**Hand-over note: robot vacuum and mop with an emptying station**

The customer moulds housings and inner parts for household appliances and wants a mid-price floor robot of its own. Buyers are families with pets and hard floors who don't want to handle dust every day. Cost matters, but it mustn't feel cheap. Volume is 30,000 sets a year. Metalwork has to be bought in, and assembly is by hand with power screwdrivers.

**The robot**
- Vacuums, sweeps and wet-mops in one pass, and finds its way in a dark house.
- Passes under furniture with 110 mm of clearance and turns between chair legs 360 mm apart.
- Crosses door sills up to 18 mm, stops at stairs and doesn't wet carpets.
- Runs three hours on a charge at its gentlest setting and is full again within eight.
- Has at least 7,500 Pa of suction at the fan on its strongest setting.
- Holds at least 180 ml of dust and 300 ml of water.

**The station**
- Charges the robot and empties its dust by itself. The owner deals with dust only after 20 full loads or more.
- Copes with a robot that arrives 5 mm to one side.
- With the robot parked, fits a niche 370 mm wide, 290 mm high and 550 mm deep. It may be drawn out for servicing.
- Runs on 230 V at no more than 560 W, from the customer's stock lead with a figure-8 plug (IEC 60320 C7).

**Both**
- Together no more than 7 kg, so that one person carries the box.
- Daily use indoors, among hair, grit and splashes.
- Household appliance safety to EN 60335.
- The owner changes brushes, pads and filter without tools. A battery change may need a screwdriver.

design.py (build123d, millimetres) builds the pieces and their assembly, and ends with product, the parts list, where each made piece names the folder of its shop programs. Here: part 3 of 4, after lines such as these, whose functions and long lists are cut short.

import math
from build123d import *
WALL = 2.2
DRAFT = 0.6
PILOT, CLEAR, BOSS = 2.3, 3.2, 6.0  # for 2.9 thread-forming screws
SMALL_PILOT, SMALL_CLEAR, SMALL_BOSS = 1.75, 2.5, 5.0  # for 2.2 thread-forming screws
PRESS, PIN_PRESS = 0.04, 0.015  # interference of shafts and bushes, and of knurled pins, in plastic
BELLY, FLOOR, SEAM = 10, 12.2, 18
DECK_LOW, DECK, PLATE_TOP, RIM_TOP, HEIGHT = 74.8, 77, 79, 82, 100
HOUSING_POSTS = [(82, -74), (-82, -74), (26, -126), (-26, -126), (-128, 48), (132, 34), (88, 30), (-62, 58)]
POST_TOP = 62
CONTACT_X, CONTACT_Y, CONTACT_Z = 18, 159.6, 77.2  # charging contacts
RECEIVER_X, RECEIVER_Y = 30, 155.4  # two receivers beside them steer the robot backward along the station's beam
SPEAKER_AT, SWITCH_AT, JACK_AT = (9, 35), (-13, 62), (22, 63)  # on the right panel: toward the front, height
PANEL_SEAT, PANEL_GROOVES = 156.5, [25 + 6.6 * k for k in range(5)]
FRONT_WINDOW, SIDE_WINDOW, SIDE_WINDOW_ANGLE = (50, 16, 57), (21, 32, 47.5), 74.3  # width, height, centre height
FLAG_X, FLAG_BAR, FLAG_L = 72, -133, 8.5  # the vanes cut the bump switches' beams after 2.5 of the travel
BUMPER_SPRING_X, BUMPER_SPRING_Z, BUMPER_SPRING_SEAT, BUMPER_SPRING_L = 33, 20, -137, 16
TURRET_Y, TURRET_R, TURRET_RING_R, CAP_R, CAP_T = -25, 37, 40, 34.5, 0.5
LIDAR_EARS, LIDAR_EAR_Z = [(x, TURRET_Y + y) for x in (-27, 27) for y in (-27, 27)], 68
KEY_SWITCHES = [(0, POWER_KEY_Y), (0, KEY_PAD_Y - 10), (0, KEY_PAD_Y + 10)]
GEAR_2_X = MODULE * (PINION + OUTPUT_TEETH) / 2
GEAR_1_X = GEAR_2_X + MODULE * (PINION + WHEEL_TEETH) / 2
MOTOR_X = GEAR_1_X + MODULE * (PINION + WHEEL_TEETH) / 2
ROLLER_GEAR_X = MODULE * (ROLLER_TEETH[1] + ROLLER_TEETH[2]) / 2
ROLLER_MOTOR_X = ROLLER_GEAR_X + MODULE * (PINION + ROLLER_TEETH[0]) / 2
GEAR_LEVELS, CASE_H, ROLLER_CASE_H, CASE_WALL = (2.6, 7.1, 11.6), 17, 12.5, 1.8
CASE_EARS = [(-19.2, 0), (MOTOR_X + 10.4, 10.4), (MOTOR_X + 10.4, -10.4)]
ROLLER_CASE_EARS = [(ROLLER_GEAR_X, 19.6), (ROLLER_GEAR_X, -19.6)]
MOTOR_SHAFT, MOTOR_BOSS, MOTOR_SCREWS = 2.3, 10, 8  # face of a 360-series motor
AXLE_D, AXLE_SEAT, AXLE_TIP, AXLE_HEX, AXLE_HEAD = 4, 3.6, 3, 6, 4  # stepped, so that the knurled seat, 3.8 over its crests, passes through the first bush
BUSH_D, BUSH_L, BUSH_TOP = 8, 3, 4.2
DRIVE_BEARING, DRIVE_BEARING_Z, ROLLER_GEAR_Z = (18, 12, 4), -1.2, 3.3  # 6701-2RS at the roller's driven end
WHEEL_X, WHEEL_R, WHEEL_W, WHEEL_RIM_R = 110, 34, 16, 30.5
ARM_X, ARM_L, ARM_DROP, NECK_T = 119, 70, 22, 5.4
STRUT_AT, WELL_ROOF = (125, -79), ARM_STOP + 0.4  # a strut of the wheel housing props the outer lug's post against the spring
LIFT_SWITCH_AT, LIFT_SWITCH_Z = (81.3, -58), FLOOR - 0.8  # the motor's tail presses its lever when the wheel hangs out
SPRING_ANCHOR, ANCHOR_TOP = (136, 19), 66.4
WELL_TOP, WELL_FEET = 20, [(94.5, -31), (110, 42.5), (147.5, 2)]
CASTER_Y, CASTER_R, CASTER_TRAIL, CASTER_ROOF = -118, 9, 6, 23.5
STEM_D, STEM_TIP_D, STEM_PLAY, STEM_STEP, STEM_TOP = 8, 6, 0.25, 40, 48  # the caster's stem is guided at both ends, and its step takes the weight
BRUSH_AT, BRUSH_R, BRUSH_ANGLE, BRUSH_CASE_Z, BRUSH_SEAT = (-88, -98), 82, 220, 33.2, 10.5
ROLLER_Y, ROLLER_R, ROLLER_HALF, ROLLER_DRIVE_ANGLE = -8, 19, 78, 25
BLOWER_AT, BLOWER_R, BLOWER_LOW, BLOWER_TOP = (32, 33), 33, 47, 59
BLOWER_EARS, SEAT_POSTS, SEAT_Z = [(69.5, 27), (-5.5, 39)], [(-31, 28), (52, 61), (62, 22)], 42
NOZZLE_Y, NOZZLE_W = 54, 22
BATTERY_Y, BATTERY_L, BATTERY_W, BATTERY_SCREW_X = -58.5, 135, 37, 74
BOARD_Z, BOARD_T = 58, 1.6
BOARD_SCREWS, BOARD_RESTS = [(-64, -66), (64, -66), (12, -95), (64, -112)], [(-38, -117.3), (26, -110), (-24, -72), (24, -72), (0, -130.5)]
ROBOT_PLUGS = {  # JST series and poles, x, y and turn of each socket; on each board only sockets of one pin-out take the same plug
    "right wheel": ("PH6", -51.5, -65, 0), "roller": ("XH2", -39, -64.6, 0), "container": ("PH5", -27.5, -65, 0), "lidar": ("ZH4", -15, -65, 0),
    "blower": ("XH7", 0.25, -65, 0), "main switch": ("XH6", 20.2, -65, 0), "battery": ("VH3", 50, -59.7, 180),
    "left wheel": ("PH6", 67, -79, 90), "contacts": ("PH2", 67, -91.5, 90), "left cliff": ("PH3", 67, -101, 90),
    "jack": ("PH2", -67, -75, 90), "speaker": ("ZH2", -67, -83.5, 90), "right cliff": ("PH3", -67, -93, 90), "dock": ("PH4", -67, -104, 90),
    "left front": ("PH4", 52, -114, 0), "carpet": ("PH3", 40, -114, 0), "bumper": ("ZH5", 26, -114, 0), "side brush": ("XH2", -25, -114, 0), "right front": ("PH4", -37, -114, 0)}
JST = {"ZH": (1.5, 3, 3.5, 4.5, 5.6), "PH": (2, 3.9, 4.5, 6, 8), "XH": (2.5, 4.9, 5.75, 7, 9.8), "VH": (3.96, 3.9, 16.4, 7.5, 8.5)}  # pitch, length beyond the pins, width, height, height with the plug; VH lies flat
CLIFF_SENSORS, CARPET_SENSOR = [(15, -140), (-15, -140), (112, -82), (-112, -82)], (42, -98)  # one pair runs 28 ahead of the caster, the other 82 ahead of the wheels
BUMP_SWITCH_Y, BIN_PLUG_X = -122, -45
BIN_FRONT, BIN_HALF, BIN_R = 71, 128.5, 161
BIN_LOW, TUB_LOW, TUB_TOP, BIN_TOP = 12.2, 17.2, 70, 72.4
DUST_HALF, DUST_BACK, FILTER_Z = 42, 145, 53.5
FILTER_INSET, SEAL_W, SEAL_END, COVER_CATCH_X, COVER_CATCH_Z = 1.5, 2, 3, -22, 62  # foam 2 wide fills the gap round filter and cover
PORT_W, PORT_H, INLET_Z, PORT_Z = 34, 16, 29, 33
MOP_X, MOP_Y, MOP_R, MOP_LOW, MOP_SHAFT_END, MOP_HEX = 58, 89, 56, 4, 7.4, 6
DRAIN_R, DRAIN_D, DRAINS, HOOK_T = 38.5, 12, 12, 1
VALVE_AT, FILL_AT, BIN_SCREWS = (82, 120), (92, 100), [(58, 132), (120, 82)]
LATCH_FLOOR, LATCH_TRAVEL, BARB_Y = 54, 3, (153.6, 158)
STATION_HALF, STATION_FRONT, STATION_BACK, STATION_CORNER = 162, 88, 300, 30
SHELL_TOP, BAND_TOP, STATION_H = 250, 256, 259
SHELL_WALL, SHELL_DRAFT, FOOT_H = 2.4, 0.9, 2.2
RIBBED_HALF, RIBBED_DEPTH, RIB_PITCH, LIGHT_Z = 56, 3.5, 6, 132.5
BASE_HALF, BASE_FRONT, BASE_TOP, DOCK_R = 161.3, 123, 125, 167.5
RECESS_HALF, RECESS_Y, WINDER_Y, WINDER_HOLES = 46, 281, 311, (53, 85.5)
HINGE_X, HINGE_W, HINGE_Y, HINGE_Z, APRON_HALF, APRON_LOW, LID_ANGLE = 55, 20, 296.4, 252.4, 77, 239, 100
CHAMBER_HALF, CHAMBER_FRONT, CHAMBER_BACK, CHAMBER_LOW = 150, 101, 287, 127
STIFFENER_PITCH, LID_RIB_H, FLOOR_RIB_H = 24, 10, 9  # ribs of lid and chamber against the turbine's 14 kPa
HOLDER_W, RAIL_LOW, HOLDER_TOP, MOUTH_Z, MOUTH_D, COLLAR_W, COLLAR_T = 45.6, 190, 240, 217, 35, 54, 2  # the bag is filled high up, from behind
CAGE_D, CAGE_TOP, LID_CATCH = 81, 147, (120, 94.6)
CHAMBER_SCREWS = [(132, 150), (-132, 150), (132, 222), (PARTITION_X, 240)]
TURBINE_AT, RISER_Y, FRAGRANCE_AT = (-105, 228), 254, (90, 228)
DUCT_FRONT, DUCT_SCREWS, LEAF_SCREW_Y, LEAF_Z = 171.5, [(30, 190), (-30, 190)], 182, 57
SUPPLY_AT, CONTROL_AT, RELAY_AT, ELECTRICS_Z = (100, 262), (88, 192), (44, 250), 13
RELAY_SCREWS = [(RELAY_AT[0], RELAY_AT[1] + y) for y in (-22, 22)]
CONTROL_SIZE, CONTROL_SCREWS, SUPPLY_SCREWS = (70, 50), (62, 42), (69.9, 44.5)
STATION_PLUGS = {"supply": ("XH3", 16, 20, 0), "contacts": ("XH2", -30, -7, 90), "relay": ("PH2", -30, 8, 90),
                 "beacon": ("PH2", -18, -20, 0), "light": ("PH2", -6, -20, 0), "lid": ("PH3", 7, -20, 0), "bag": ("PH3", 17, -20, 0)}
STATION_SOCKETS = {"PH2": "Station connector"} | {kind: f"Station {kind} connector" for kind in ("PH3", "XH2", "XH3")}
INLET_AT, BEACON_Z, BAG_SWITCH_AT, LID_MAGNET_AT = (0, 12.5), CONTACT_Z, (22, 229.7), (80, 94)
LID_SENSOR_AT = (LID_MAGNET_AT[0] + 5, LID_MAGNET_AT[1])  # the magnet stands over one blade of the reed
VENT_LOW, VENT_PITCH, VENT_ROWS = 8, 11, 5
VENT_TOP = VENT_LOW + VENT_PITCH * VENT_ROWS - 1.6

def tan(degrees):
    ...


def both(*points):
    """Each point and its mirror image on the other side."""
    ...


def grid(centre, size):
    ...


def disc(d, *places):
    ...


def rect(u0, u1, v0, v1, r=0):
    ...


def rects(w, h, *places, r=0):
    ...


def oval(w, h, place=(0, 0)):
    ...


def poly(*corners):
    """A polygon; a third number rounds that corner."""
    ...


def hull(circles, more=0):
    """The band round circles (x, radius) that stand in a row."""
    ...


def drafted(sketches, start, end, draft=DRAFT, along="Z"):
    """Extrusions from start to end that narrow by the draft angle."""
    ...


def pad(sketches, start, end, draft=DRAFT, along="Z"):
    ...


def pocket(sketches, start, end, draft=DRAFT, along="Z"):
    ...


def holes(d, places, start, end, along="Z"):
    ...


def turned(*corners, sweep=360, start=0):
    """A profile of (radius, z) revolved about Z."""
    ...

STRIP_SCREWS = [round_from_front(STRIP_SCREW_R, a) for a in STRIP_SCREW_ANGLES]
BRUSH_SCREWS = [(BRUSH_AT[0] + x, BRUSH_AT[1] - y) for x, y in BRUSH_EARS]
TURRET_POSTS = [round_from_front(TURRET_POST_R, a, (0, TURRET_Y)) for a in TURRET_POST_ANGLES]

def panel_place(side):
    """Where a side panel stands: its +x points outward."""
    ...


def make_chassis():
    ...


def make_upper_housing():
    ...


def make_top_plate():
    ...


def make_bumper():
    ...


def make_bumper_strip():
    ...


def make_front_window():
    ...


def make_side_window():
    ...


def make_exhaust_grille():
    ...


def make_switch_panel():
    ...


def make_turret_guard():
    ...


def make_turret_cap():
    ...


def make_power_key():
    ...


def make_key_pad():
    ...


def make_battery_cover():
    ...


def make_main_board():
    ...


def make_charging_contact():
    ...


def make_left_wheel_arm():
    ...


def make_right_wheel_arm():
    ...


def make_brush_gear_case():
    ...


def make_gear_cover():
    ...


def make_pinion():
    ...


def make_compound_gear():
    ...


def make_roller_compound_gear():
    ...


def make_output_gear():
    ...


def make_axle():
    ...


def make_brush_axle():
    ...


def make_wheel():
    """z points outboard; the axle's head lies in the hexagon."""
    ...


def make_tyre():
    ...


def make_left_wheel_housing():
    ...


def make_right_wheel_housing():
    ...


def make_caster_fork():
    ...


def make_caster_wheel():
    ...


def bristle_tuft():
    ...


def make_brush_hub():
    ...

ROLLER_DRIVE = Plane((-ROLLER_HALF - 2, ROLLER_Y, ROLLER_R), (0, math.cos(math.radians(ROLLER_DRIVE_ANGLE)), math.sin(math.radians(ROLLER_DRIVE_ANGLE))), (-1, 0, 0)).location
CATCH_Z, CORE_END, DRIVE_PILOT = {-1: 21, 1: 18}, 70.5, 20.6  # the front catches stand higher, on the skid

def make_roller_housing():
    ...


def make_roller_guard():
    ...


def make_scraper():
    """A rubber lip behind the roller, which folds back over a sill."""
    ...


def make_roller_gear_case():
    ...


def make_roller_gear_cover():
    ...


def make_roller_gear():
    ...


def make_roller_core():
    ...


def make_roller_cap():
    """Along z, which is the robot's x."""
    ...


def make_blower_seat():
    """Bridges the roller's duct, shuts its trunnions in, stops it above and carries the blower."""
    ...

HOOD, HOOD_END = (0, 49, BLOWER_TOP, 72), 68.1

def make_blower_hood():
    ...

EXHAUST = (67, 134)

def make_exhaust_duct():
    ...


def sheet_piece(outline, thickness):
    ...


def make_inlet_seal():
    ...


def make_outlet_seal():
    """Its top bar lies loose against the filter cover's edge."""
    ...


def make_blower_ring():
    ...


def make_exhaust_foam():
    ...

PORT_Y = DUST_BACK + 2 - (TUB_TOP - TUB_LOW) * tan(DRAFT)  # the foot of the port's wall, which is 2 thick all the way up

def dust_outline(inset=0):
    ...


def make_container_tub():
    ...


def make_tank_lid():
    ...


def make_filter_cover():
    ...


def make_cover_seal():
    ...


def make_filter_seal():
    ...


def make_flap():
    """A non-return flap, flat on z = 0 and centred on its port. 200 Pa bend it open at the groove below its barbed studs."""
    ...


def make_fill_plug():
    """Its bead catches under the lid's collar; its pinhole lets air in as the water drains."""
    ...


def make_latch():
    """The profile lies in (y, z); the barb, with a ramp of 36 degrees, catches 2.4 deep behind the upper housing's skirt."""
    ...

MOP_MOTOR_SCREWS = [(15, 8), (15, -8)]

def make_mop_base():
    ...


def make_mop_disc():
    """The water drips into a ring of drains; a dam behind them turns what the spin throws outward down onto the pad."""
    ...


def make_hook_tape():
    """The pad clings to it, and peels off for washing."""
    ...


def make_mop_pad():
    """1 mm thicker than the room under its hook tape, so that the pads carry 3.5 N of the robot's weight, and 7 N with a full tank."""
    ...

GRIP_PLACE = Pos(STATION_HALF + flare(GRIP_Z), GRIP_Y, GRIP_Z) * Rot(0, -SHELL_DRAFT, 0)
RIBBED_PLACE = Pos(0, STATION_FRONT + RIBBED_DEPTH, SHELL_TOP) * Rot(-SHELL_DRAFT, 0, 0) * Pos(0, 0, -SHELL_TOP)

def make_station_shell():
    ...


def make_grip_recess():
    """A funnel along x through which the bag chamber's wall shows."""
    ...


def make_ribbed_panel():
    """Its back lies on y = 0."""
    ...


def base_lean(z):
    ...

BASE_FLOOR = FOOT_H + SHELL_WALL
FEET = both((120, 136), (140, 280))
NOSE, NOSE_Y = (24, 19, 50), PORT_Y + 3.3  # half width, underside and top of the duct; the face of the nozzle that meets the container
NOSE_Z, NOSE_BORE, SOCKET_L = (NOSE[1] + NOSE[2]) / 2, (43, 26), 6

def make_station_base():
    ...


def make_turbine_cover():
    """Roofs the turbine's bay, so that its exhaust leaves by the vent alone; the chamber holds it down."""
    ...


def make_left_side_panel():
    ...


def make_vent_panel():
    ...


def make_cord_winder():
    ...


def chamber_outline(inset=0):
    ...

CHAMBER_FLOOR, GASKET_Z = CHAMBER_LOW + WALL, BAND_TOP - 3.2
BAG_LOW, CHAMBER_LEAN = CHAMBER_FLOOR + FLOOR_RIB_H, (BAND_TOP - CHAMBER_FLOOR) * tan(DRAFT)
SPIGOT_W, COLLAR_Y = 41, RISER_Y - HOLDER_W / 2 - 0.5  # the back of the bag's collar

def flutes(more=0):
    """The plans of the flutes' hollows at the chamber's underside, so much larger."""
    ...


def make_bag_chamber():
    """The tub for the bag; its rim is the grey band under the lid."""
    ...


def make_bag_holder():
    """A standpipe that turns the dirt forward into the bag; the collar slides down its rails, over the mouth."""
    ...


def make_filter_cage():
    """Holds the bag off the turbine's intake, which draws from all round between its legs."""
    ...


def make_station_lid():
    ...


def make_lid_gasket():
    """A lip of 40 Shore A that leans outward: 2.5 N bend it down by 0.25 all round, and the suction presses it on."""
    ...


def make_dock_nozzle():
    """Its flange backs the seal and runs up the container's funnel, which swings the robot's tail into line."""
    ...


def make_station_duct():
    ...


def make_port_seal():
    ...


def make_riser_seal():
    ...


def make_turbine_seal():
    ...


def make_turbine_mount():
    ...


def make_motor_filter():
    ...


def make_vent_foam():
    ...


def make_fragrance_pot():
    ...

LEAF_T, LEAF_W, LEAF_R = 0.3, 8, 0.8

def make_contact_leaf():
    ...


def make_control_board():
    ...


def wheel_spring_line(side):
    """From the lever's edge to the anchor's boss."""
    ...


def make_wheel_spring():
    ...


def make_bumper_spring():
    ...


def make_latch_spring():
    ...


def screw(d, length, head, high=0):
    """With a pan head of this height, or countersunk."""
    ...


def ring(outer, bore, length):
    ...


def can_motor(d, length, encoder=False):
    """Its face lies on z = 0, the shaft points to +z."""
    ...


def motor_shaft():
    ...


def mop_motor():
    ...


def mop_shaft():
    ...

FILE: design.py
def blower_housing():
    x, y = BLOWER_AT
    nozzle = lambda inset, r: rect(NOZZLE_Y - NOZZLE_W / 2 + inset, NOZZLE_Y + NOZZLE_W / 2 - inset, BLOWER_LOW + inset, BLOWER_TOP - inset, r)
    with BuildPart() as housing:
        pad(disc(2 * BLOWER_R, BLOWER_AT), BLOWER_LOW, BLOWER_TOP, 0)
        pad(nozzle(0, 1), x, EXHAUST[0] + 7, 0, "X")
        pad(disc(26, BLOWER_AT), BLOWER_TOP, BLOWER_TOP + 2.2, 0)
        pad(disc(30, BLOWER_AT), BLOWER_LOW, SEAT_Z + 2.3, 0)  # motor and its driver
        pad([disc(8, ear) + disc(8, ((ear[0] * 9 + x) / 10, (ear[1] * 9 + y) / 10)) for ear in BLOWER_EARS], BLOWER_LOW + 5, BLOWER_LOW + 7, 0)
        holes(2 * BLOWER_R - 2.4, [BLOWER_AT], BLOWER_LOW + 1.2, BLOWER_TOP - 1.2)
        pocket(nozzle(1.2, 0), x + 2, EXHAUST[0] + 7, 0, "X")
        holes(24, [BLOWER_AT], BLOWER_TOP + 3, BLOWER_TOP - 2)
        holes(4.06, [BLOWER_AT], BLOWER_LOW + 2, SEAT_Z + 3)
        holes(CLEAR, BLOWER_EARS, BLOWER_LOW + 5, BLOWER_LOW + 7)
    return housing.part


def impeller(d, eye, high, shaft, shaft_l):
    """Shrouded, with backward-swept blades."""
    with BuildPart() as rotor:
        pad(disc(d), 0, 1, 0)
        pad([Rot(0, 0, 40 * k) * poly((eye / 2 + 0.5, 0), (d * 0.38, d * 0.29), (d * 0.365, d * 0.3), (eye / 2 + 0.3, 1.2)) for k in range(9)], 1, high - 1, 0)
        pad(disc(d) - disc(eye), high - 1, high, 0)
        pad(disc(shaft), 0, -shaft_l, 0)
    return rotor.part


LIDAR_MOTOR_X, LIDAR_BELT_Z = -42, 70


def lidar_base():
    ears = [(x, y - TURRET_Y) for x, y in LIDAR_EARS]
    with BuildPart() as base:
        pad(hull([(LIDAR_MOTOR_X, 12.5), (0, 31)]) + [Rot(0, 0, 45 + 90 * k) * rect(0, 41.4, -3.2, 3.2, 3) for k in range(4)], LIDAR_EAR_Z - 2, LIDAR_EAR_Z, 0)
        pad(disc(60), LIDAR_EAR_Z - 2, BOARD_Z, 0)
        pad(disc(24.4, (LIDAR_MOTOR_X, 0)), LIDAR_EAR_Z - 2, 53.7, 0)
        pad(disc(10, (LIDAR_MOTOR_X, 0)), LIDAR_EAR_Z, LIDAR_BELT_Z + 2.5, 0)
        holes(32.06, [(0, 0)], LIDAR_EAR_Z, BOARD_Z + 3)  # thin ball bearing
        holes(SMALL_CLEAR, ears, LIDAR_EAR_Z, LIDAR_EAR_Z - 2)
    return base.part


def lidar_rotor():
    """Journal and pulley."""
    return lathe_part((0, BOARD_Z + 3.1), (16, BOARD_Z + 3.1), (16, LIDAR_EAR_Z + 0.3), (25, LIDAR_EAR_Z + 0.3), (25, 73), (0, 73))


def lidar_head():
    with BuildPart() as head:
        add(turned((0, 73), (25, 73), (28.5, 74), (28.5, 94.8), (27.3, 96), (0, 96)))
        pocket([disc(7, (-11, 87.5)), oval(13, 8, (9, 87.5))], -30, -20, 0, "Y")  # laser and lens
    return head.part


def lidar_belt():
    pulleys = [(LIDAR_MOTOR_X, 5), (0, 25.05)]
    return sheet_piece(hull(pulleys, 1.5) - hull(pulleys), 1.5)


TURBINE_LOW, TURBINE_TOP = BASE_FLOOR + 7, CHAMBER_LOW - 6


def turbine_housing():
    top = TURBINE_TOP
    with BuildPart() as housing:
        add(turned((0, TURBINE_LOW - 5), (12, TURBINE_LOW - 5), (12, TURBINE_LOW), (24, TURBINE_LOW), (24, 24), (32, 30), (32, 78), (50, 84), (50, top - 3), (47, top), (18, top), (18, top - 1), (46.5, top - 1), (48.8, top - 3.3),
                   (48.8, 85), (30.5, 79), (30.5, 64), (18, 64), (18, 30), (4.03, 30), (4.03, 20), (0, 20)))
        pad(rects(22, 14, *both((33, 0))), 32, 44, 0)  # brush holders
        pocket([Rot(0, 0, 60 * k) * rect(26, 36, -8, 8) for k in range(6)], 65, 76, 0)
    return housing.part


def turbine_rotor():
    """Shaft, commutator and armature."""
    return lathe_part((0, 20.1), (4, 20.1), (4, 32), (11, 32), (11, 44), (17.5, 46), (17.5, 72), (12, 78), (4, 78), (4, TURBINE_TOP - 20), (0, TURBINE_TOP - 20))


def battery():
    pitch = BATTERY_W / 4
    with BuildPart() as pack:
        pad(rects(BATTERY_W, BATTERY_W, (0, BATTERY_W / 2), r=pitch - 0.3), -BATTERY_L / 2, BATTERY_L / 2, 0, "X")
    return pack.part


def block(w, d, h, *extras):
    """A small module that stands on z = 0, with details (sketch, from, to)."""
    with BuildPart() as module:
        pad(rects(w, d, (0, 0)), 0, h, 0)
        for sketch, start, end in extras:
            pad(sketch, start, end, 0)
    return module.part


def connector(kind):
    """A JST socket with its keyed plug in it."""
    pitch, ends, width, high, mated = JST[kind[:2]]
    length = pitch * (int(kind[2]) - 1) + ends
    return block(length, width, high, (rect(-length / 2 + 0.6, length / 2 - 0.6, -width / 2 + 0.6, width / 2 - 1.2), high, mated), (rect(-0.6, 0.6, 0, width / 2 - 0.4), high, mated))


def lathe_part(*profile):
    with BuildPart() as part:
        add(turned(*profile))
    return part.part


def bump_switch():
    with BuildPart() as switch:
        pad(rects(12, 7, (0, 0)), 0, 11, 0)
        pocket(rects(3.4, 8, (0, 0)), 11, 2.2, 0)
    return switch.part


def switch_lever(high=4):
    """The leaf of a microswitch, its tip this high. Free it stands 4 high; the switch trips at 2.5."""
    with BuildPart() as lever:
        pad(poly((-6, 0), (-4.8, 0), (6.4, high - 0.15), (6.4, high), (-4.8, 0.15), (-6, 0.15)), -1.7, 1.7, 0, "X")
    return lever.part


def bag_switch():
    with BuildPart() as switch:
        add(block(6, 13, BAG_LOW - CHAMBER_FLOOR - 1.2, (rects(4.6, 7, (0, 0)), 0, -6)))  # its socket reaches through the floor
        add(Pos(0, 0, BAG_LOW - CHAMBER_FLOOR - 1.2) * switch_lever(1.2))
    return switch.part


def main_switch_body():
    """In the panel's frame, like its knob."""
    face = PANEL_SEAT - 3
    with BuildPart() as body:
        pad(rects(31, 9, SWITCH_AT, r=2), face, face - 2, 0, "X")
        pad(rects(19, 9, SWITCH_AT), face - 2, face - 5, 0, "X")
        pocket(rects(11.1, 4.1, SWITCH_AT), face, face - 3.5, 0, "X")
        holes(SMALL_CLEAR, [(SWITCH_AT[0] + u, SWITCH_AT[1]) for u in (-13, 13)], face, face - 2, "X")
    return body.part


def main_switch_knob():
    face, at = PANEL_SEAT - 3, (SWITCH_AT[0] - 1, SWITCH_AT[1])
    with BuildPart() as knob:
        pad(rects(9.1, 4, at), face - 3.45, face + 0.1, 0, "X")
        pad(rects(17.6, 10.4, at, r=1.3), face + 0.1, 159, 0, "X")
        pad(rects(2.6, 10.4, at), 159, 161.2, 10, "X")
    return knob.part


def dust_filter():
    with BuildPart() as pack:
        pad(dust_outline(FILTER_INSET) - dust_outline(FILTER_INSET + 2.2), FILTER_Z, FILTER_Z + 8, 0)
        folds = [(BIN_FRONT + 4.8 + 3.69 * k, FILTER_Z + 1 + 5 * (k % 2)) for k in range(19)]
        pad(poly(*folds, *[(y, z + 1) for y, z in reversed(folds)]), -DUST_HALF + 2.5, DUST_HALF - 2.5, 0, "X")
        pad(rect(-8, 8, DUST_BACK - 4.8, DUST_BACK - 3.5), FILTER_Z + 4, TUB_TOP - 1.5, 0)  # pull tab
    return pack.part


def bristle_sleeve():
    """Four rows of bristles in a V, along z; its ends lead, and sweep toward the duct in the middle."""
    with BuildPart() as sleeve:
        rows = (rect(-ROLLER_R + 0.05, ROLLER_R - 0.05, -0.9, 0.9) + rect(-0.9, 0.9, -ROLLER_R + 0.05, ROLLER_R - 0.05)).face().moved(Pos(0, 0, -3))
        pad(disc(19), -75, 69, 0)
        add([Solid.extrude_linear_with_rotation(rows, (0, 0, 0), (0, 0, way * 71.5), way * 70) for way in (1, -1)])
        pocket(disc(16 - PRESS) + rect(7, 8.6, -1.1, 1.1), -80, 80, 0)
    return sleeve.part


def dust_bag():
    """Pulling the tab first draws the collar's shutter over the mouth"""
    top, card = BAND_TOP - LID_RIB_H - 1.7, COLLAR_Y - COLLAR_T
    neck = card - 3.2

    def sack(inset):
        notch = rect(-COLLAR_W / 2 - 4 - inset, COLLAR_W / 2 + 4 + inset, neck - inset, STATION_BACK)
        outline = chamber_outline(WALL + CHAMBER_LEAN + 0.5 + inset) - flutes(WALL + 0.5 + inset) - notch
        return drafted(outline, BAG_LOW + inset, top - inset, 0)[0].cut(*drafted(disc(CAGE_D + 6 + 2 * inset, TURBINE_AT), BAG_LOW, CAGE_TOP + inset, 0)).solid()

    with BuildPart() as bag:
        add(sack(0))
        add(sack(0.6), mode=Mode.SUBTRACT)
        pad(rect(-COLLAR_W / 2, COLLAR_W / 2, BAG_LOW, top + 1.2), card, COLLAR_Y, 0, "Y")  # card collar
        pad(disc(MOUTH_D + 7, (0, MOUTH_Z)), neck, COLLAR_Y + 1, 0, "Y")  # neck, and a rubber ring that wipes the holder's face
        pad(rect(-20, 20, card - 36, COLLAR_Y, 1) - disc(20, (0, card - 22)), top + 0.2, top + 1.2, 0)  # pull tab
        holes(MOUTH_D, [(0, MOUTH_Z)], neck - 1, COLLAR_Y + 1, "Y")
    return bag.part


def power_supply():
    with BuildPart() as supply:
        pad(rects(76.2, 50.8, (0, 0)), 0, 1.6, 0)
        pad(rects(24, 22, (0, 0)), 1.6, 22, 0)
        pad([disc(13, (-21, 8)), disc(8, (20, -8), (20, 8))], 1.6, 19, 0)
        pad(rects(7, 11, (-33, -6), (33, 0)), 1.6, 11, 0)
        holes(CLEAR, grid((0, 0), SUPPLY_SCREWS), 0, 1.6)
    return supply.part


def relay():
    with BuildPart() as part:
        pad(rects(52, 10, (0, 0), r=3), 0, 2, 0)
        pad(rects(34, 20, (0, 0)), 0, 16, 0)
        holes(CLEAR, both((22, 0)), 0, 2)
    return part.part


def mains_inlet():
    """IEC 60320 C8; its flange lies on z = 0, and two barbs catch behind the wall."""
    with BuildPart() as inlet:
        pad(rects(25, 15, (0, 0), r=2), 0, 1.5, 0)
        pad(rects(22, 12, (0, 0), r=1), 0, -16, 0)
        pad(rects(23.4, 8, (0, 0)), -SHELL_WALL - 0.05, -6, 12)
        holes(8.8, both((4.3, 0)), 1.5, -13)
        pad(disc(2.4, *both((4.3, 0))), -13, -1, 0)
    return inlet.part


def dock_receiver():
    """Its lens points to +z."""
    return block(6, 4.6, -2.4, (disc(4), 0, 2.6))


def front_light():
    with BuildPart() as light:
        pad(oval(2.8, 11, (0, LIGHT_Z)), -RIBBED_DEPTH, 0, 0, "Y")
        pad(rects(5.2, 13, (0, LIGHT_Z + 0.1), r=1), 0, 7, 0, "Y")
    return light.part


if __name__ == "__main__":
    UP, DOWN = Rot(0, 0, 0), Rot(180, 0, 0)  # which way a screw's head points
    ALONG_X, AGAINST_X, ALONG_Y, AGAINST_Y = Rot(0, 90, 0), Rot(0, -90, 0), Rot(-90, 0, 0), Rot(90, 0, 0)
    ARMS = [Plane((s * ARM_X, 0, WHEEL_R), (0, -1, 0), (s, 0, 0)).location for s in (1, -1)]
    BRUSH_DRIVE = Plane((*BRUSH_AT, BRUSH_CASE_Z), (1, 0, 0), (0, 0, -1)).location
    GEARBOXES = [*ARMS, BRUSH_DRIVE]
    WHEELS = [arm * Pos(0, 0, WHEEL_X - ARM_X) for arm in ARMS]
    BRUSH = Pos(*BRUSH_AT) * Rot(0, 0, BRUSH_ANGLE)
    ROLLER = Plane((0, ROLLER_Y, ROLLER_R), (0, 1, 0), (1, 0, 0)).location
    MOPS = [Pos(MOP_X, MOP_Y), Pos(-MOP_X, MOP_Y) * Rot(0, 0, 180)]
    WINDOWS = [Rot(0, 0, a - 90) for a in (0, SIDE_WINDOW_ANGLE, -SIDE_WINDOW_ANGLE)]
    RIGHT_PANEL = panel_place(-1)
    SIDES = [Pos(s * BASE_HALF, 0, BASE_TOP) * Rot(0, s * DRAFT, 0) * Pos(0, 0, -BASE_TOP) for s in (1, -1)]
    FLAPS = [Pos(0, y + rise * tan(DRAFT), z) * Rot(90 + way * DRAFT, 180, 0) for y, z, rise, way in ((BIN_FRONT + 2, INLET_Z, TUB_TOP - INLET_Z, 1), (PORT_Y, PORT_Z, PORT_Z - TUB_LOW, -1))]
    BEACON_Y = DOCK_R + SHELL_WALL + base_lean(BEACON_Z - 6)
    recess_wall = lambda z: RECESS_Y - base_lean(z)
    on_tub = lambda x, z: Pos(x, BIN_FRONT + (TUB_TOP - z) * tan(DRAFT), z) * Rot(90 + DRAFT, 0, 0)

    def at(points, z, way=UP):
        return [Pos(*p, z) * way for p in points]

    def sockets(kind, plugs=ROBOT_PLUGS, board=Pos(0, 0, BOARD_Z)):
        return [board * Pos(x, y, BOARD_T) * Rot(0, 0, turn) for its, x, y, turn in plugs.values() if its == kind]

    def station_sockets(kind):
        return sockets(kind, STATION_PLUGS, Pos(*CONTROL_AT, ELECTRICS_Z))

    jst = {kind: connector(kind) for kind, *_ in (*ROBOT_PLUGS.values(), *STATION_PLUGS.values())}
    screw_29, screw_22, screw_m25 = screw(2.9, 9.5, 5.5, 2.4), screw(2.2, 6.5, 4.2, 1.8), screw(2.5, 5, 5, 2.1)
    long_screw, board_screw, turret_screw = screw(2.9, 22, 5.5, 2.4), screw(2.9, 8, 5.5, 2.4), screw(2.2, 8, 4.2, 1.8)
    washer_screw, flush_screw = screw(2.9, 9.5, 11, 2.4), screw(2.2, 6.5, 4.2)
    shaft, pinion, compound, output, cover, axle = motor_shaft(), make_pinion(), make_compound_gear(), make_output_gear(), make_gear_cover(), make_axle()
    magnet, tip_bush, hook_tape, receiver = sheet_piece(disc(6), 1.5), ring(BUSH_D, AXLE_TIP + 0.04, BUSH_L), make_hook_tape(), dock_receiver()
    bush, gear_pin, pivot_pin, hinge_pin = ring(BUSH_D, AXLE_D + 0.04, BUSH_L), sheet_piece(disc(2), 18), sheet_piece(disc(3), 32), sheet_piece(disc(2), 28)
    wheel_motor, wheel, tyre, wheel_spring, bumper_spring = can_motor(27.7, 32.6, True), make_wheel(), make_tyre(), make_wheel_spring(), make_bumper_spring()
    cliff, bump, tuft, side_window, contact, leaf = block(16, 7, 9), bump_switch(), bristle_tuft(), make_side_window(), make_charging_contact(), make_contact_leaf()
    lift_switch, lever = block(5.8, 12.8, 6.5), switch_lever()
    infrared, key_switch = block(10, 10, 3.6), block(6, 6, 3.4, (disc(3.5), 3.4, 5))
    gear_motor, gear_shaft, mop_disc, mop_pad, flap, plug = mop_motor(), mop_shaft(), make_mop_disc(), make_mop_pad(), make_flap(), make_fill_plug()
    valve = lathe_part((0, -9.8), (1.2, -9.8), (1.8, -8), (1.8, -2), (3, -2), (3, 0), (5.5, 0), (5.5, 19), (0, 19))  # its nozzle drips clear of the base
    foot = lathe_part((0, 0), (4, 0), (3.6, -FOOT_H), (0, -FOOT_H))

    assembly = Compound(children=[
        # station
        make_station_base(),  # Station base-1
        make_station_shell(),  # Station shell-1
        make_bag_chamber(),  # Bag chamber-1
        make_station_lid(),  # Station lid-1
        Pos(0, 0, GASKET_Z) * make_lid_gasket(),  # Lid gasket-1
        *[Pos(x - 14, HINGE_Y, HINGE_Z) * ALONG_X * hinge_pin for x in (HINGE_X, -HINGE_X)],  # Hinge pin
        *[p * magnet for p in at([LID_MAGNET_AT, *both(LID_CATCH)], BAND_TOP)],  # Lid magnet
        *[p * magnet for p in at(both(LID_CATCH), BAND_TOP - 1.5)],  # Catch magnet
        Pos(*LID_SENSOR_AT, BAND_TOP - WALL - 3) * block(12, 5, 3),  # Lid sensor-1
        RIBBED_PLACE * make_ribbed_panel(),  # Ribbed panel-1
        RIBBED_PLACE * front_light(),  # Front light-1
        GRIP_PLACE * make_grip_recess(),  # Grip recess-1
        SIDES[0] * make_left_side_panel(),  # Left side panel-1
        SIDES[1] * make_vent_panel(),  # Vent panel-1
        SIDES[1] * Pos(SHELL_WALL, 212, (VENT_LOW + VENT_TOP) / 2) * Rot(90, 90, 0) * make_vent_foam(),  # Vent foam-1
        make_cord_winder(),  # Cord winder-1
        *[Pos(0, RECESS_Y + 9, z) * ALONG_Y * screw_29 for z in WINDER_HOLES],  # Winder screw
        Pos(INLET_AT[0], recess_wall(INLET_AT[1]), INLET_AT[1]) * Rot(-90 - DRAFT, 0, 0) * mains_inlet(),  # Mains inlet-1
        *[p * foot for p in at(FEET, FOOT_H)],  # Foot
        Pos(*TURBINE_AT, BASE_FLOOR) * make_turbine_mount(),  # Turbine mount-1
        Pos(*TURBINE_AT) * turbine_housing(),  # Turbine-1
        Pos(*TURBINE_AT) * turbine_rotor(),  # Turbine rotor-1
        Pos(*TURBINE_AT, TURBINE_TOP - 14) * impeller(86, 34, 11, 14, 6),  # Turbine impeller-1
        Pos(*TURBINE_AT, CHAMBER_LOW - 8) * make_turbine_seal(),  # Turbine seal-1
        make_turbine_cover(),  # Turbine cover-1
        make_station_duct(),  # Station duct-1
        make_dock_nozzle(),  # Dock nozzle-1
        *[p * screw_29 for p in at(DUCT_SCREWS, NOSE[1] + 2)],  # Duct screw
        Pos(0, NOSE_Y, NOSE_Z) * AGAINST_Y * make_port_seal(),  # Port seal-1
        Pos(0, RISER_Y, CHAMBER_LOW - 4) * make_riser_seal(),  # Riser seal-1
        *[Pos(x, 0) * leaf for x in (CONTACT_X, -CONTACT_X)],  # Contact leaf
        *[p * screw_22 for p in at(both((CONTACT_X, LEAF_SCREW_Y)), LEAF_Z + LEAF_T)],  # Leaf screw
        Pos(0, BEACON_Y, BEACON_Z) * ALONG_Y * block(22, 12, 5, (rects(16, 8, (0, 0), r=2), 0, -2.4)),  # Beacon-1
        Pos(*SUPPLY_AT, ELECTRICS_Z) * power_supply(),  # Power supply-1
        Pos(*CONTROL_AT, ELECTRICS_Z) * make_control_board(),  # Control board-1
        *[p * jst["PH2"] for p in station_sockets("PH2")],  # Station connector
        *[p * jst["PH3"] for p in station_sockets("PH3")],  # Station PH3 connector
        *[p * jst["XH2"] for p in station_sockets("XH2")],  # Station XH2 connector
        *[p * jst["XH3"] for p in station_sockets("XH3")],  # Station XH3 connector
        Pos(*RELAY_AT, ELECTRICS_Z) * Rot(0, 0, 90) * relay(),  # Turbine relay-1
        *[p * screw_29 for p in at(grid(SUPPLY_AT, SUPPLY_SCREWS) + grid(CONTROL_AT, CONTROL_SCREWS), ELECTRICS_Z + BOARD_T) + at(RELAY_SCREWS, ELECTRICS_Z + 2)],  # Electrics screw
        *[p * screw_29 for p in at(CHAMBER_SCREWS, CHAMBER_LOW - 2, DOWN)],  # Chamber screw
        Pos(*TURBINE_AT, CHAMBER_FLOOR) * make_motor_filter(),  # Motor filter-1
        Pos(*FRAGRANCE_AT, CHAMBER_FLOOR) * make_fragrance_pot(),  # Fragrance pot-1
        Pos(*TURBINE_AT) * make_filter_cage(),  # Filter cage-1
        make_bag_holder(),  # Bag holder-1
        Pos(*BAG_SWITCH_AT, CHAMBER_FLOOR) * Rot(0, 0, 90) * bag_switch(),  # Bag switch-1
        dust_bag(),  # Dust bag-1
        # robot: chassis and covers
        make_chassis(),  # Chassis-1
        make_upper_housing(),  # Upper housing-1
        *[p * screw_29 for p in at(HOUSING_POSTS, POST_TOP - 2, DOWN)],  # Housing screw
        make_top_plate(),  # Top plate-1
        make_power_key(),  # Power key-1
        make_key_pad(),  # Key pad-1
        Pos(0, TURRET_Y) * make_turret_guard(),  # Turret guard-1
        Pos(0, TURRET_Y, HEIGHT - CAP_T) * make_turret_cap(),  # Turret cap-1
        *[p * turret_screw for p in at(TURRET_POSTS, DECK_LOW, DOWN)],  # Turret screw
        Pos(0, TURRET_Y) * lidar_base(),  # Lidar base-1
        Pos(0, TURRET_Y) * lidar_rotor(),  # Lidar rotor-1
        Pos(0, TURRET_Y) * lidar_head(),  # Lidar head-1
        Pos(0, TURRET_Y, LIDAR_BELT_Z - 0.75) * lidar_belt(),  # Lidar belt-1
        *[p * screw_22 for p in at(LIDAR_EARS, LIDAR_EAR_Z - 2, DOWN)],  # Lidar screw
        *[Pos(x, CONTACT_Y, CONTACT_Z) * ALONG_Y * contact for x in (CONTACT_X, -CONTACT_X)],  # Charging contact
        *[Pos(x, RECEIVER_Y, CONTACT_Z) * ALONG_Y * receiver for x in (RECEIVER_X, -RECEIVER_X)],  # Dock receiver
        panel_place(1) * make_exhaust_grille(),  # Exhaust grille-1
        RIGHT_PANEL * make_switch_panel(),  # Switch panel-1
        RIGHT_PANEL * main_switch_body(),  # Main switch-1
        RIGHT_PANEL * main_switch_knob(),  # Main switch knob-1
        *[RIGHT_PANEL * Pos(PANEL_SEAT - 5, SWITCH_AT[0] + u, SWITCH_AT[1]) * AGAINST_X * screw_22 for u in (-13, 13)],  # Switch screw
        RIGHT_PANEL * Pos(PANEL_SEAT - 1, *SPEAKER_AT) * ALONG_X * lathe_part((0, -5), (6.8, -5), (6.8, -2.6), (11, -2.6), (14, -0.6), (14, 0), (12, 0), (4, -1.5), (0, -0.8)),  # Speaker-1
        RIGHT_PANEL * Pos(PANEL_SEAT + 1, *JACK_AT) * ALONG_X * lathe_part((0, -13), (3.5, -13), (3.5, 0), (1.9, 0), (1.9, -9), (0.65, -9), (0.65, -0.5), (0, -0.5)),  # Charging jack-1
        # bumper
        make_bumper(),  # Bumper-1
        WINDOWS[0] * make_front_window(),  # Front window-1
        *[p * side_window for p in WINDOWS[1:]],  # Side window
        *[p * Pos(155.6, 0, w[2]) * AGAINST_X * infrared for p, w in zip(WINDOWS, (FRONT_WINDOW, SIDE_WINDOW, SIDE_WINDOW))],  # Infrared sensor
        *[p * bumper_spring for p in at(both((BUMPER_SPRING_X, BUMPER_SPRING_SEAT)), BUMPER_SPRING_Z, AGAINST_Y)],  # Bumper spring
        *[p * bump for p in at(both((FLAG_X, BUMP_SWITCH_Y)), FLOOR)],  # Bump switch
        make_bumper_strip(),  # Bumper strip-1
        *[p * flush_screw for p in at(STRIP_SCREWS, BELLY - 2, DOWN)],  # Strip screw
        # gearboxes of the left wheel, the right wheel, the side brush and the roller
        ARMS[0] * make_left_wheel_arm(),  # Left wheel arm-1
        ARMS[1] * make_right_wheel_arm(),  # Right wheel arm-1
        BRUSH_DRIVE * make_brush_gear_case(),  # Brush gear case-1
        ROLLER_DRIVE * make_roller_gear_case(),  # Roller gear case-1
        *[p * Pos(MOTOR_X, 0) * wheel_motor for p in ARMS],  # Wheel motor
        *[p * Pos(MOTOR_X, 0) * shaft for p in ARMS],  # Wheel motor shaft
        BRUSH_DRIVE * Pos(MOTOR_X, 0) * can_motor(32, 19),  # Brush motor-1
        BRUSH_DRIVE * Pos(MOTOR_X, 0) * shaft,  # Brush motor shaft-1

        ROLLER_DRIVE * Pos(ROLLER_MOTOR_X, 0) * can_motor(27.7, 37.8),  # Roller motor-1
        ROLLER_DRIVE * Pos(ROLLER_MOTOR_X, 0) * shaft,  # Roller motor shaft-1
        *[p * Pos(x, y, 2) * screw_m25 for p, x in zip([*GEARBOXES, ROLLER_DRIVE], [MOTOR_X] * 3 + [ROLLER_MOTOR_X]) for y in (MOTOR_SCREWS, -MOTOR_SCREWS)],  # Motor screw
        *[p * Pos(MOTOR_X, 0, GEAR_LEVELS[0] - 0.2) * pinion for p in GEARBOXES],  # Pinion
        ROLLER_DRIVE * Pos(ROLLER_MOTOR_X, 0, 7.6) * pinion,  # Pinion-4
        *[p * Pos(x, 0, z) * compound for p in GEARBOXES for x, z in zip((GEAR_1_X, GEAR_2_X), GEAR_LEVELS)],  # Compound gear
        *[p * Pos(x, 0, 0.5) * gear_pin for p in GEARBOXES for x in (GEAR_1_X, GEAR_2_X)],  # Gear pin
        *[p * output for p in GEARBOXES],  # Output gear
        *[p * Pos(0, 0, z) * bush for p, z in zip(GEARBOXES, (BUSH_TOP - BUSH_L, BUSH_TOP - BUSH_L, CASE_H))],  # Axle bush
        *[p * Pos(0, 0, z) * tip_bush for p, z in zip(GEARBOXES, (CASE_H, CASE_H, BUSH_TOP - BUSH_L))],  # Tip bush
        *[p * cover for p in GEARBOXES],  # Gear cover
        *[p * Pos(*ear, CASE_H + 2) * screw_22 for p in GEARBOXES for ear in CASE_EARS],  # Cover screw
        *[p * Pos(0, 0, 2) * axle for p in WHEELS],  # Axle
        BRUSH * Pos(0, 0, BRUSH_SEAT) * make_brush_axle(),  # Brush axle-1
        ROLLER_DRIVE * Pos(ROLLER_GEAR_X, 0, 12) * DOWN * make_roller_compound_gear(),  # Roller compound gear-1
        ROLLER_DRIVE * Pos(ROLLER_GEAR_X, 0, 0.2) * sheet_piece(disc(2), 14),  # Roller gear pin-1
        ROLLER_DRIVE * make_roller_gear(),  # Roller gear-1
        ROLLER_DRIVE * Pos(0, 0, DRIVE_BEARING_Z) * ring(13.8, *DRIVE_BEARING[1:]),  # Drive bearing inner-1
        ROLLER_DRIVE * Pos(0, 0, DRIVE_BEARING_Z) * ring(DRIVE_BEARING[0], 13.9, DRIVE_BEARING[2]),  # Drive bearing outer-1
        ROLLER_DRIVE * make_roller_gear_cover(),  # Roller gear cover-1
        *[ROLLER_DRIVE * Pos(*ear, ROLLER_CASE_H + 2) * long_screw for ear in ROLLER_CASE_EARS],  # Roller drive screw
        # wheels and caster
        *[p * wheel for p in WHEELS],  # Wheel
        *[p * tyre for p in WHEELS],  # Tyre
        *[p * Pos(ARM_L, 0, -22.2) * pivot_pin for p in ARMS],  # Pivot pin
        make_left_wheel_housing(),  # Left wheel housing-1
        make_right_wheel_housing(),  # Right wheel housing-1
        *[p * screw_29 for p in at(both(*WELL_FEET), WELL_TOP + 2) + at(both(STRUT_AT), WELL_ROOF + 2)],  # Well screw
        *[Plane(line @ 0, z_dir=line % 0).location * wheel_spring for line in map(wheel_spring_line, (1, -1))],  # Wheel spring
        *[p * washer_screw for p in at(both(SPRING_ANCHOR), ANCHOR_TOP)],  # Anchor screw
        *[p * lift_switch for p in at(both(LIFT_SWITCH_AT), LIFT_SWITCH_Z)],  # Lift switch
        *[p * lever for p in at(both(LIFT_SWITCH_AT), LIFT_SWITCH_Z + 6.5)],  # Lift switch lever
        Pos(0, CASTER_Y) * make_caster_fork(),  # Caster fork-1
        Pos(0, CASTER_Y + CASTER_TRAIL, CASTER_R) * ALONG_X * make_caster_wheel(),  # Caster wheel-1
        Pos(-9, CASTER_Y + CASTER_TRAIL, CASTER_R) * ALONG_X * gear_pin,  # Caster pin-1
        Pos(0, CASTER_Y, STEM_TOP) * washer_screw,  # Caster screw-1
        # brushes
        *[p * screw_22 for p in at(BRUSH_SCREWS, BRUSH_CASE_Z - CASE_H + 2)],  # Brush drive screw
        BRUSH * make_brush_hub(),  # Brush hub-1
        *[BRUSH * Rot(0, 0, 120 * k) * tuft for k in range(3)],  # Bristle tuft
        make_roller_housing(),  # Roller housing-1
        make_roller_guard(),  # Roller guard-1
        make_scraper(),  # Scraper-1
        ROLLER * make_roller_core(),  # Roller core-1
        ROLLER * bristle_sleeve(),  # Roller bristles-1
        ROLLER * make_roller_cap(),  # Roller cap-1
        ROLLER * Pos(0, 0, CORE_END - 5) * ring(8.2, 6, 5),  # Roller bearing inner-1
        ROLLER * Pos(0, 0, CORE_END - 5) * ring(13, 8.3, 5),  # Roller bearing outer-1
        # air path
        make_blower_seat(),  # Blower seat-1
        *[p * screw_29 for p in at(SEAT_POSTS, SEAT_Z + 2)],  # Seat screw
        Pos(*BLOWER_AT, SEAT_Z + 2) * make_blower_ring(),  # Blower ring-1
        blower_housing(),  # Blower-1
        Pos(*BLOWER_AT, BLOWER_LOW + 1.5) * impeller(60, 24, 8.8, 4, 3.4),  # Blower impeller-1
        *[p * screw_29 for p in at(BLOWER_EARS, BLOWER_LOW + 7)],  # Blower screw
        make_blower_hood(),  # Blower hood-1
        make_exhaust_duct(),  # Exhaust duct-1
        Pos(EXHAUST[1], NOZZLE_Y, (BLOWER_LOW + BLOWER_TOP) / 2) * Rot(90, 90, 0) * make_exhaust_foam(),  # Exhaust foam-1
        # electrics
        Pos(0, BATTERY_Y, FLOOR + 0.8) * battery(),  # Battery-1
        make_battery_cover(),  # Battery cover-1
        *[p * flush_screw for p in at(both((BATTERY_SCREW_X, BATTERY_Y)), BELLY - 2, DOWN)],  # Battery screw
        Pos(0, 0, BOARD_Z) * make_main_board(),  # Main board-1
        *[p * board_screw for p in at(BOARD_SCREWS, BOARD_Z + BOARD_T)],  # Board screw
        *[p * key_switch for p in at(KEY_SWITCHES, BOARD_Z + BOARD_T)],  # Key switch
        *[p * jst["PH2"] for p in sockets("PH2")],  # PH2 connector
        *[p * jst["PH3"] for p in sockets("PH3")],  # PH3 connector
        *[p * jst["PH4"] for p in sockets("PH4")],  # PH4 connector
        *[p * jst["PH5"] for p in sockets("PH5")],  # PH5 connector
        *[p * jst["PH6"] for p in sockets("PH6")],  # PH6 connector
        *[p * jst["VH3"] for p in sockets("VH3")],  # VH3 connector
        *[p * jst["XH2"] for p in sockets("XH2")],  # XH2 connector
        *[p * jst["XH6"] for p in sockets("XH6")],  # XH6 connector
        *[p * jst["XH7"] for p in sockets("XH7")],  # XH7 connector
        *[p * jst["ZH2"] for p in sockets("ZH2")],  # ZH2 connector
        *[p * jst["ZH4"] for p in sockets("ZH4")],  # ZH4 connector
        *[p * jst["ZH5"] for p in sockets("ZH5")],  # ZH5 connector
        *[p * cliff for p in at(CLIFF_SENSORS, FLOOR)],  # Cliff sensor
        Pos(*CARPET_SENSOR, FLOOR) * sheet_piece(disc(14), 12),  # Carpet sensor-1
        Pos(BIN_PLUG_X, 68, 15.7) * AGAINST_Y * block(14, 7, 8, (disc(1.5, *[(2.5 * k - 5, 0) for k in range(5)]), 0, -3.6)),  # Container pins-1
        # dust and water container
        make_container_tub(),  # Container tub-1
        make_tank_lid(),  # Tank lid-1
        *[p * plug for p in at(both(FILL_AT), BIN_TOP)],  # Fill plug
        dust_filter(),  # Dust filter-1
        Pos(0, 0, FILTER_Z + 2) * make_filter_seal(),  # Filter seal-1
        make_filter_cover(),  # Filter cover-1
        Pos(0, 0, TUB_TOP - 3) * make_cover_seal(),  # Cover seal-1
        *[p * flap for p in FLAPS],  # Flap
        on_tub(0, INLET_Z) * make_inlet_seal(),  # Inlet seal-1
        on_tub(sum(HOOD[:2]) / 2, sum(HOOD[2:]) / 2) * make_outlet_seal(),  # Outlet seal-1
        make_latch(),  # Latch-1
        Pos(0, 151, LATCH_FLOOR) * make_latch_spring(),  # Latch spring-1
        *[p * valve for p in at(both(VALVE_AT), TUB_LOW + 2)],  # Water valve
        make_mop_base(),  # Mop base-1
        *[p * screw_22 for p in at(both(*BIN_SCREWS), TUB_LOW - 2, DOWN)],  # Mop base screw
        Pos(BIN_PLUG_X, BIN_FRONT + 2.6, BIN_LOW + 2) * block(14, 4, 3),  # Container pads-1
        *[p * Pos(0, 0, TUB_LOW) * gear_motor for p in MOPS],  # Mop motor
        *[p * Pos(0, 0, TUB_LOW) * gear_shaft for p in MOPS],  # Mop shaft
        *[p * Pos(*s, TUB_LOW - 2) * DOWN * screw_m25 for p in MOPS for s in MOP_MOTOR_SCREWS],  # Mop motor screw
        *[p * mop_disc for p in MOPS],  # Mop disc
        *[p * Pos(0, 0, MOP_SHAFT_END - 1.2) * DOWN * screw_m25 for p in MOPS],  # Mop disc screw
        *[p * Pos(0, 0, MOP_LOW - HOOK_T) * hook_tape for p in MOPS],  # Hook tape
        *[p * mop_pad for p in MOPS],  # Mop pad
    ])

    def c(name, *numbers):
        """Copies by their numbers."""
        return [f"{name}-{n}" for n in numbers or (1,)]

    def every(name, count):
        return c(name, *range(1, count + 1))

    def ones(*names):
        return [f"{name}-1" for name in names]

    BLACK, GLOSS, NATURAL = "#1c1c1e plastic", "#070708 gloss plastic", "white plastic"
    MADE = [
        ("ABS", BLACK, ["Station shell", "Ribbed panel", "Grip recess", "Left side panel", "Vent panel", "Cord winder", "Station duct", "Dock nozzle", "Bag holder", "Upper housing", "Turret guard",
                        "Exhaust grille", "Switch panel", "Bumper strip", "Left wheel housing", "Right wheel housing", "Wheel", "Roller housing", "Roller guard", "Roller core",
                        "Blower hood", "Exhaust duct", "Mop base"]),
        ("PC-ABS", BLACK, ["Chassis", "Bumper", "Left wheel arm", "Right wheel arm", "Brush gear case", "Roller gear case", "Gear cover", "Roller gear cover", "Blower seat", "Station lid"]),
        ("ABS V0", BLACK, ["Station base", "Turbine cover", "Battery cover"]),
        ("ABS", "#86878a plastic", ["Bag chamber", "Power key", "Key pad", "Mop disc"]),
        ("ABS", GLOSS, ["Top plate"]),
        ("PC", GLOSS, ["Front window", "Side window"]),
        ("ABS", "#22324a translucent plastic", ["Container tub", "Tank lid", "Filter cover"]),
        ("acetal (POM)", NATURAL, ["Pinion", "Compound gear", "Output gear", "Roller compound gear", "Roller gear"]),
        ("acetal (POM)", BLACK, ["Caster fork", "Roller cap", "Latch"]),
        ("PA6", NATURAL, ["Caster wheel"]),
        ("PP", NATURAL, ["Fragrance pot", "Filter cage"]),
        ("PET", BLACK, ["Hook tape"]),
        ("rubber EPDM", "black rubber", ["Lid gasket", "Scraper"]),
        ("TPU", "#55565a plastic", ["Tyre", "Brush hub"]),
        ("silicone", "grey rubber", ["Flap", "Fill plug"]),
        ("foam", "dark grey foam", ["Filter seal", "Cover seal", "Vent foam", "Turbine seal", "Port seal", "Riser seal", "Motor filter", "Inlet seal", "Outlet seal", "Blower ring", "Exhaust foam"]),
        ("rubber", "black rubber", ["Turbine mount"]),
        ("felt", "light grey fabric", ["Mop pad"]),  # microfibre fleece
        ("aluminium 5052-H32", "#777685 anodised aluminium", ["Turret cap"]),
        ("brass C260", "nickel", ["Charging contact"]),
        ("phosphor bronze", "nickel", ["Contact leaf"]),
        ("cold-heading steel C10C", "zinc steel", ["Axle", "Brush axle"]),
        ("spring steel", "steel", ["Wheel spring", "Bumper spring"]),
        ("stainless steel 304", "stainless steel", ["Latch spring"]),
        ("FR4", "green circuit board", ["Main board", "Control board"]),
    ]
    pieces = {name: {"folder": name.lower().replace(" ", "_"), "material": material, "finish": finish} for material, finish, names in MADE for name in names}
    pieces["Contact leaf"]["flexible"] = True

    def buy(name, what, grams, material="plastic", finish="black plastic", **more):
        pieces[name] = {"bought": what, "grams": grams, "material": material, "finish": finish, **more}

    def tapped(places, depth):
        return [{"male": False, "d": 2.5, "pitch": 0.45, "from": [x, y, 0], "to": [x, y, depth]} for x, y in places]

    for standard, names in {
        "TAPPING 2.9x9.5": ["Winder screw", "Duct screw", "Electrics screw", "Chamber screw", "Housing screw", "Well screw", "Seat screw", "Blower screw"],
        "TAPPING 2.2x6.5": ["Leaf screw", "Lidar screw", "Switch screw", "Cover screw", "Brush drive screw", "Mop base screw"], "TAPPING 2.2x8": ["Turret screw"],
        "TAPPING 2.9x8": ["Board screw"], "TAPPING 2.9x22": ["Roller drive screw"],
        "ISO7045 M2.5x5": ["Motor screw", "Mop motor screw", "Mop disc screw"],  # with a locking patch
        "BEARING 686": ["Roller bearing inner", "Roller bearing outer"], "BEARING 6701": ["Drive bearing inner", "Drive bearing outer"],  # sealed on both sides
        "MAGNET 6x1.5": ["Lid magnet", "Catch magnet"], "FOOT 8x2.2": ["Foot"],
    }.items():
        pieces.update({name: {"bought": standard} for name in names})
    for names, head, d, pitch, start, length, grams in ((("Caster screw", "Anchor screw"), "washer-head", 2.9, 1.3, 0, 9.5, 1.2), (("Strip screw", "Battery screw"), "countersunk", 2.2, 1, 1, 6.5, 0.2)):
        for name in names:
            buy(name, f"{head} thread-forming screw {d} x {length}", grams, "steel", "zinc steel", threads=[{"male": True, "d": d, "pitch": -pitch, "from": [0, 0, -start], "to": [0, 0, -length]}])
    for name, d, length in (("Gear pin", 2, 18), ("Caster pin", 2, 18), ("Roller gear pin", 2, 14), ("Hinge pin", 2, 28), ("Pivot pin", 3, 32)):
        buy(name, f"hardened steel pin {d} x {length}, knurled at its seat", round(0.0062 * d * d * length, 1), "hardened steel", "steel")
    buy("Axle bush", "sintered bronze bush 4 x 8 x 3", 0.8, "sintered bronze", "bronze")
    buy("Tip bush", "sintered bronze bush 3 x 8 x 3", 0.9, "sintered bronze", "bronze")
    for name, what, grams in (("Wheel motor", "brushed DC motor 365, 14.4 V, 5500 rpm, 0.007 N m, knurled shaft, with Hall encoder", 68), ("Brush motor", "flat brushed DC motor 32 x 19, 14.4 V, 8000 rpm, 0.0015 N m, knurled shaft", 42),
                              ("Roller motor", "brushed DC motor RS-385, 14.4 V, 9500 rpm, 0.008 N m, knurled shaft", 75)):
        buy(name, what, grams, "steel", "zinc steel", threads=tapped([(0, MOTOR_SCREWS), (0, -MOTOR_SCREWS)], -4))
        buy(f"{name} shaft", what, 0.5, "steel", "steel")
    MOP_MOTOR, LIDAR = "worm gear motor 12 V 150 rpm, 0.12 N m, sealed shaft with a 6 mm hexagon and tapped end", "360 degree laser scanner 5 V 1.5 W, class 1, with belt drive motor"
    BLOWER, TURBINE = "brushless blower motor 14.4 V 50 W, 8500 Pa, with driver", "vacuum turbine motor 230 V 530 W, 14 kPa, double insulated, with thermal cut-out"
    buy("Mop motor", MOP_MOTOR, 78, "steel", "zinc steel", threads=tapped(MOP_MOTOR_SCREWS, 5))
    buy("Mop shaft", MOP_MOTOR, 5, "stainless steel", "steel", threads=[{"male": False, "d": 2.5, "pitch": 0.45, "from": [0, 0, MOP_SHAFT_END - TUB_LOW], "to": [0, 0, -4.3]}])
    buy("Lidar base", LIDAR, 110)
    buy("Lidar rotor", LIDAR, 15)
    buy("Lidar head", LIDAR, 45)
    buy("Lidar belt", LIDAR, 0.5, "rubber", "black rubber")
    buy("Blower", BLOWER, 95)
    buy("Blower impeller", BLOWER, 30, finish=NATURAL)
    buy("Turbine", TURBINE, 620, "steel", "zinc steel")
    buy("Turbine rotor", TURBINE, 250, "steel", "steel")
    buy("Turbine impeller", TURBINE, 30, "aluminium", "aluminium")
    buy("Battery", "lithium battery pack 14.4 V 5200 mAh, 4S2P 18650, with protection board, thermistor and keyed socket", 400, finish="blue plastic")
    buy("Main switch", "slide switch 24 V 8 A, 2 mm travel", 4, "steel", "zinc steel")
    buy("Main switch knob", "slide switch 24 V 8 A, 2 mm travel", 1, finish="light grey plastic")
    buy("Speaker", "splash-proof film loudspeaker 28 mm, 8 ohm, 1 W", 5.5, "steel")
    buy("Charging jack", "DC barrel socket 3.5 x 1.35, 24 V 1 A", 1.5, "brass", "nickel")
    buy("Infrared sensor", "infrared proximity sensor and beacon receiver 3.3 V", 1.5)
    buy("Dock receiver", "infrared beacon receiver 38 kHz, 3.3 V", 0.3, finish=GLOSS)
    buy("Cliff sensor", "infrared cliff sensor 3.3 V", 2)
    buy("Carpet sensor", "ultrasonic carpet sensor 14 mm, 3.3 V", 3)
    buy("Bump switch", "slotted optical switch 3.3 V", 1)
    LIFT_SWITCH = "subminiature lever microswitch 12.8 x 6.5 x 5.8, 1 A"
    buy("Lift switch", LIFT_SWITCH, 0.6)
    buy("Lift switch lever", LIFT_SWITCH, 0.05, "spring steel", "steel", flexible=True)
    buy("Bag switch", "sealed lever microswitch 13 x 6, 1 A, with keyed socket", 0.9)
    buy("Key switch", "sealed key switch 6 x 6, 5 high, surface mount, 2.5 N", 0.2)
    buy("Container pins", "spring pin connector, 5 poles, 2 A", 1.5)
    buy("Container pads", "contact pad connector, 5 poles, 2 A", 0.6)
    buy("Water valve", "potted micro solenoid valve 12 V 1 W, normally shut", 7, finish=NATURAL)
    buy("Dust filter", "pleated HEPA filter 81 x 69 x 8 with pull tab", 12, "paper", "white")
    buy("Bristle tuft", "tuft of nylon bristles", 0.2, "nylon", "light grey plastic", flexible=True)
    buy("Roller bristles", "spiral strip brush 38 x 144, bore 16 with keyway", 26, "nylon", "dark grey plastic")
    buy("Dust bag", "dust bag 5 L with slide-in card collar, sealing ring, shutter and pull tab", 27, "fabric", "white fabric")
    buy("Lid sensor", "reed switch sensor 5 V with keyed socket", 0.6)
    buy("Front light", "LED light bar 5 V 0.1 W", 1, finish="light grey plastic")
    buy("Beacon", "infrared docking beacon 5 V 0.3 W", 4, finish=GLOSS)
    buy("Power supply", "open frame power supply 230 V to 19 V, 1.3 A, 25 W, class II, with 3.15 A mains fuse and fused outlet", 68, "circuit board", "green circuit board")
    buy("Turbine relay", "solid state relay 230 V 8 A, 5 V input", 25)
    buy("Mains inlet", "snap-in mains inlet IEC 60320 C8, 250 V 2.5 A", 6)

    robot_sockets = {kind: f"{kind} connector" for kind in jst if sockets(kind)}
    for kind, name in (*STATION_SOCKETS.items(), *robot_sockets.items()):
        buy(name, f"JST {kind[:2]} socket with keyed plug, {kind[2]} poles, {dict(Z=1, P=2, X=3, V=10)[kind[0]]} A a pole", 0.15 * int(kind[2]), "nylon", NATURAL)
    control_sockets = [copy for kind, name in STATION_SOCKETS.items() for copy in every(name, len(station_sockets(kind)))]
    board_sockets = [copy for kind, name in robot_sockets.items() for copy in every(name, len(sockets(kind)))]

    X, Y, Z = [1, 0, 0], [0, 1, 0], [0, 0, 1]
    minus = lambda v: [-a for a in v]
    point = lambda place, *p: [round(v, 3) for v in (place * Pos(*p)).position]
    bodies = {
        "station": [],
        "lid": ones("Station lid") + every("Lid magnet", 3) + every("Hinge pin", 2),
        "bag": ones("Dust bag"),
        "turbine": ones("Turbine rotor", "Turbine impeller"),
        "robot": ones("Chassis", "Upper housing", "Top plate", "Power key", "Key pad", "Turret guard", "Turret cap", "Lidar base", "Lidar belt", "Exhaust grille", "Switch panel", "Main switch", "Speaker",
                      "Charging jack", "Bumper strip", "Left wheel housing", "Right wheel housing", "Blower seat", "Blower ring", "Blower", "Blower hood", "Exhaust duct", "Exhaust foam",
                      "Battery", "Battery cover", "Main board", "Carpet sensor", "Container pins")
        + [copy for name, count in (("Housing screw", 8), ("Turret screw", 3), ("Lidar screw", 4), ("Charging contact", 2), ("Dock receiver", 2), ("Switch screw", 2), ("Bumper spring", 2), ("Bump switch", 2), ("Strip screw", 6),
                                    ("Well screw", 8), ("Wheel spring", 2), ("Anchor screw", 2), ("Lift switch", 2), ("Lift switch lever", 2), ("Brush drive screw", 3), ("Seat screw", 3), ("Blower screw", 2),
                                    ("Battery screw", 2), ("Board screw", 4), ("Key switch", 3), ("Cliff sensor", 4)) for copy in every(name, count)] + board_sockets,
        "bumper": ones("Bumper", "Front window") + every("Side window", 2) + every("Infrared sensor", 3),
        "lidar": ones("Lidar rotor", "Lidar head"),
        "blower": ones("Blower impeller"),
        "main switch": ones("Main switch knob"),
        "caster": ones("Caster fork", "Caster pin", "Caster screw"),
        "caster wheel": ones("Caster wheel"),
        "roller unit": ones("Roller housing", "Roller guard", "Scraper", "Roller cap", "Roller bearing inner", "Drive bearing outer", "Roller gear case", "Roller gear cover", "Roller gear pin", "Roller motor")
        + c("Motor screw", 7, 8) + every("Roller drive screw", 2),
        "roller": ones("Roller core", "Roller bristles", "Roller bearing outer", "Drive bearing inner", "Roller gear"),
        "roller gear": ones("Roller compound gear"),
        "roller rotor": ["Roller motor shaft-1", "Pinion-4"],
        "container": ones("Container tub", "Tank lid", "Dust filter", "Filter seal", "Filter cover", "Cover seal", "Inlet seal", "Outlet seal", "Latch spring", "Mop base", "Container pads")
        + [copy for name, count in (("Fill plug", 2), ("Flap", 2), ("Water valve", 2), ("Mop base screw", 4), ("Mop motor", 2), ("Mop motor screw", 4)) for copy in every(name, count)],
        "latch": ones("Latch"),
    }

    def hinge(name, on, where, axis, moves=None, **more):
        return {"name": name, "type": "hinge", "on": on, "moves": moves or name, "at": where, "axis": axis, **more}

    def slide(name, on, where, axis, span, moves=None, **more):
        return {"name": name, "type": "slide", "on": on, "moves": moves or name, "at": where, "axis": axis, "range": span, **more}

    def put(copies, way=None, travel=30, **more):
        return {"put": copies, **({"from": way, "travel": travel} if way else {}), **more}

    def group(name, *steps):
        return {"group": name, "steps": list(steps)}
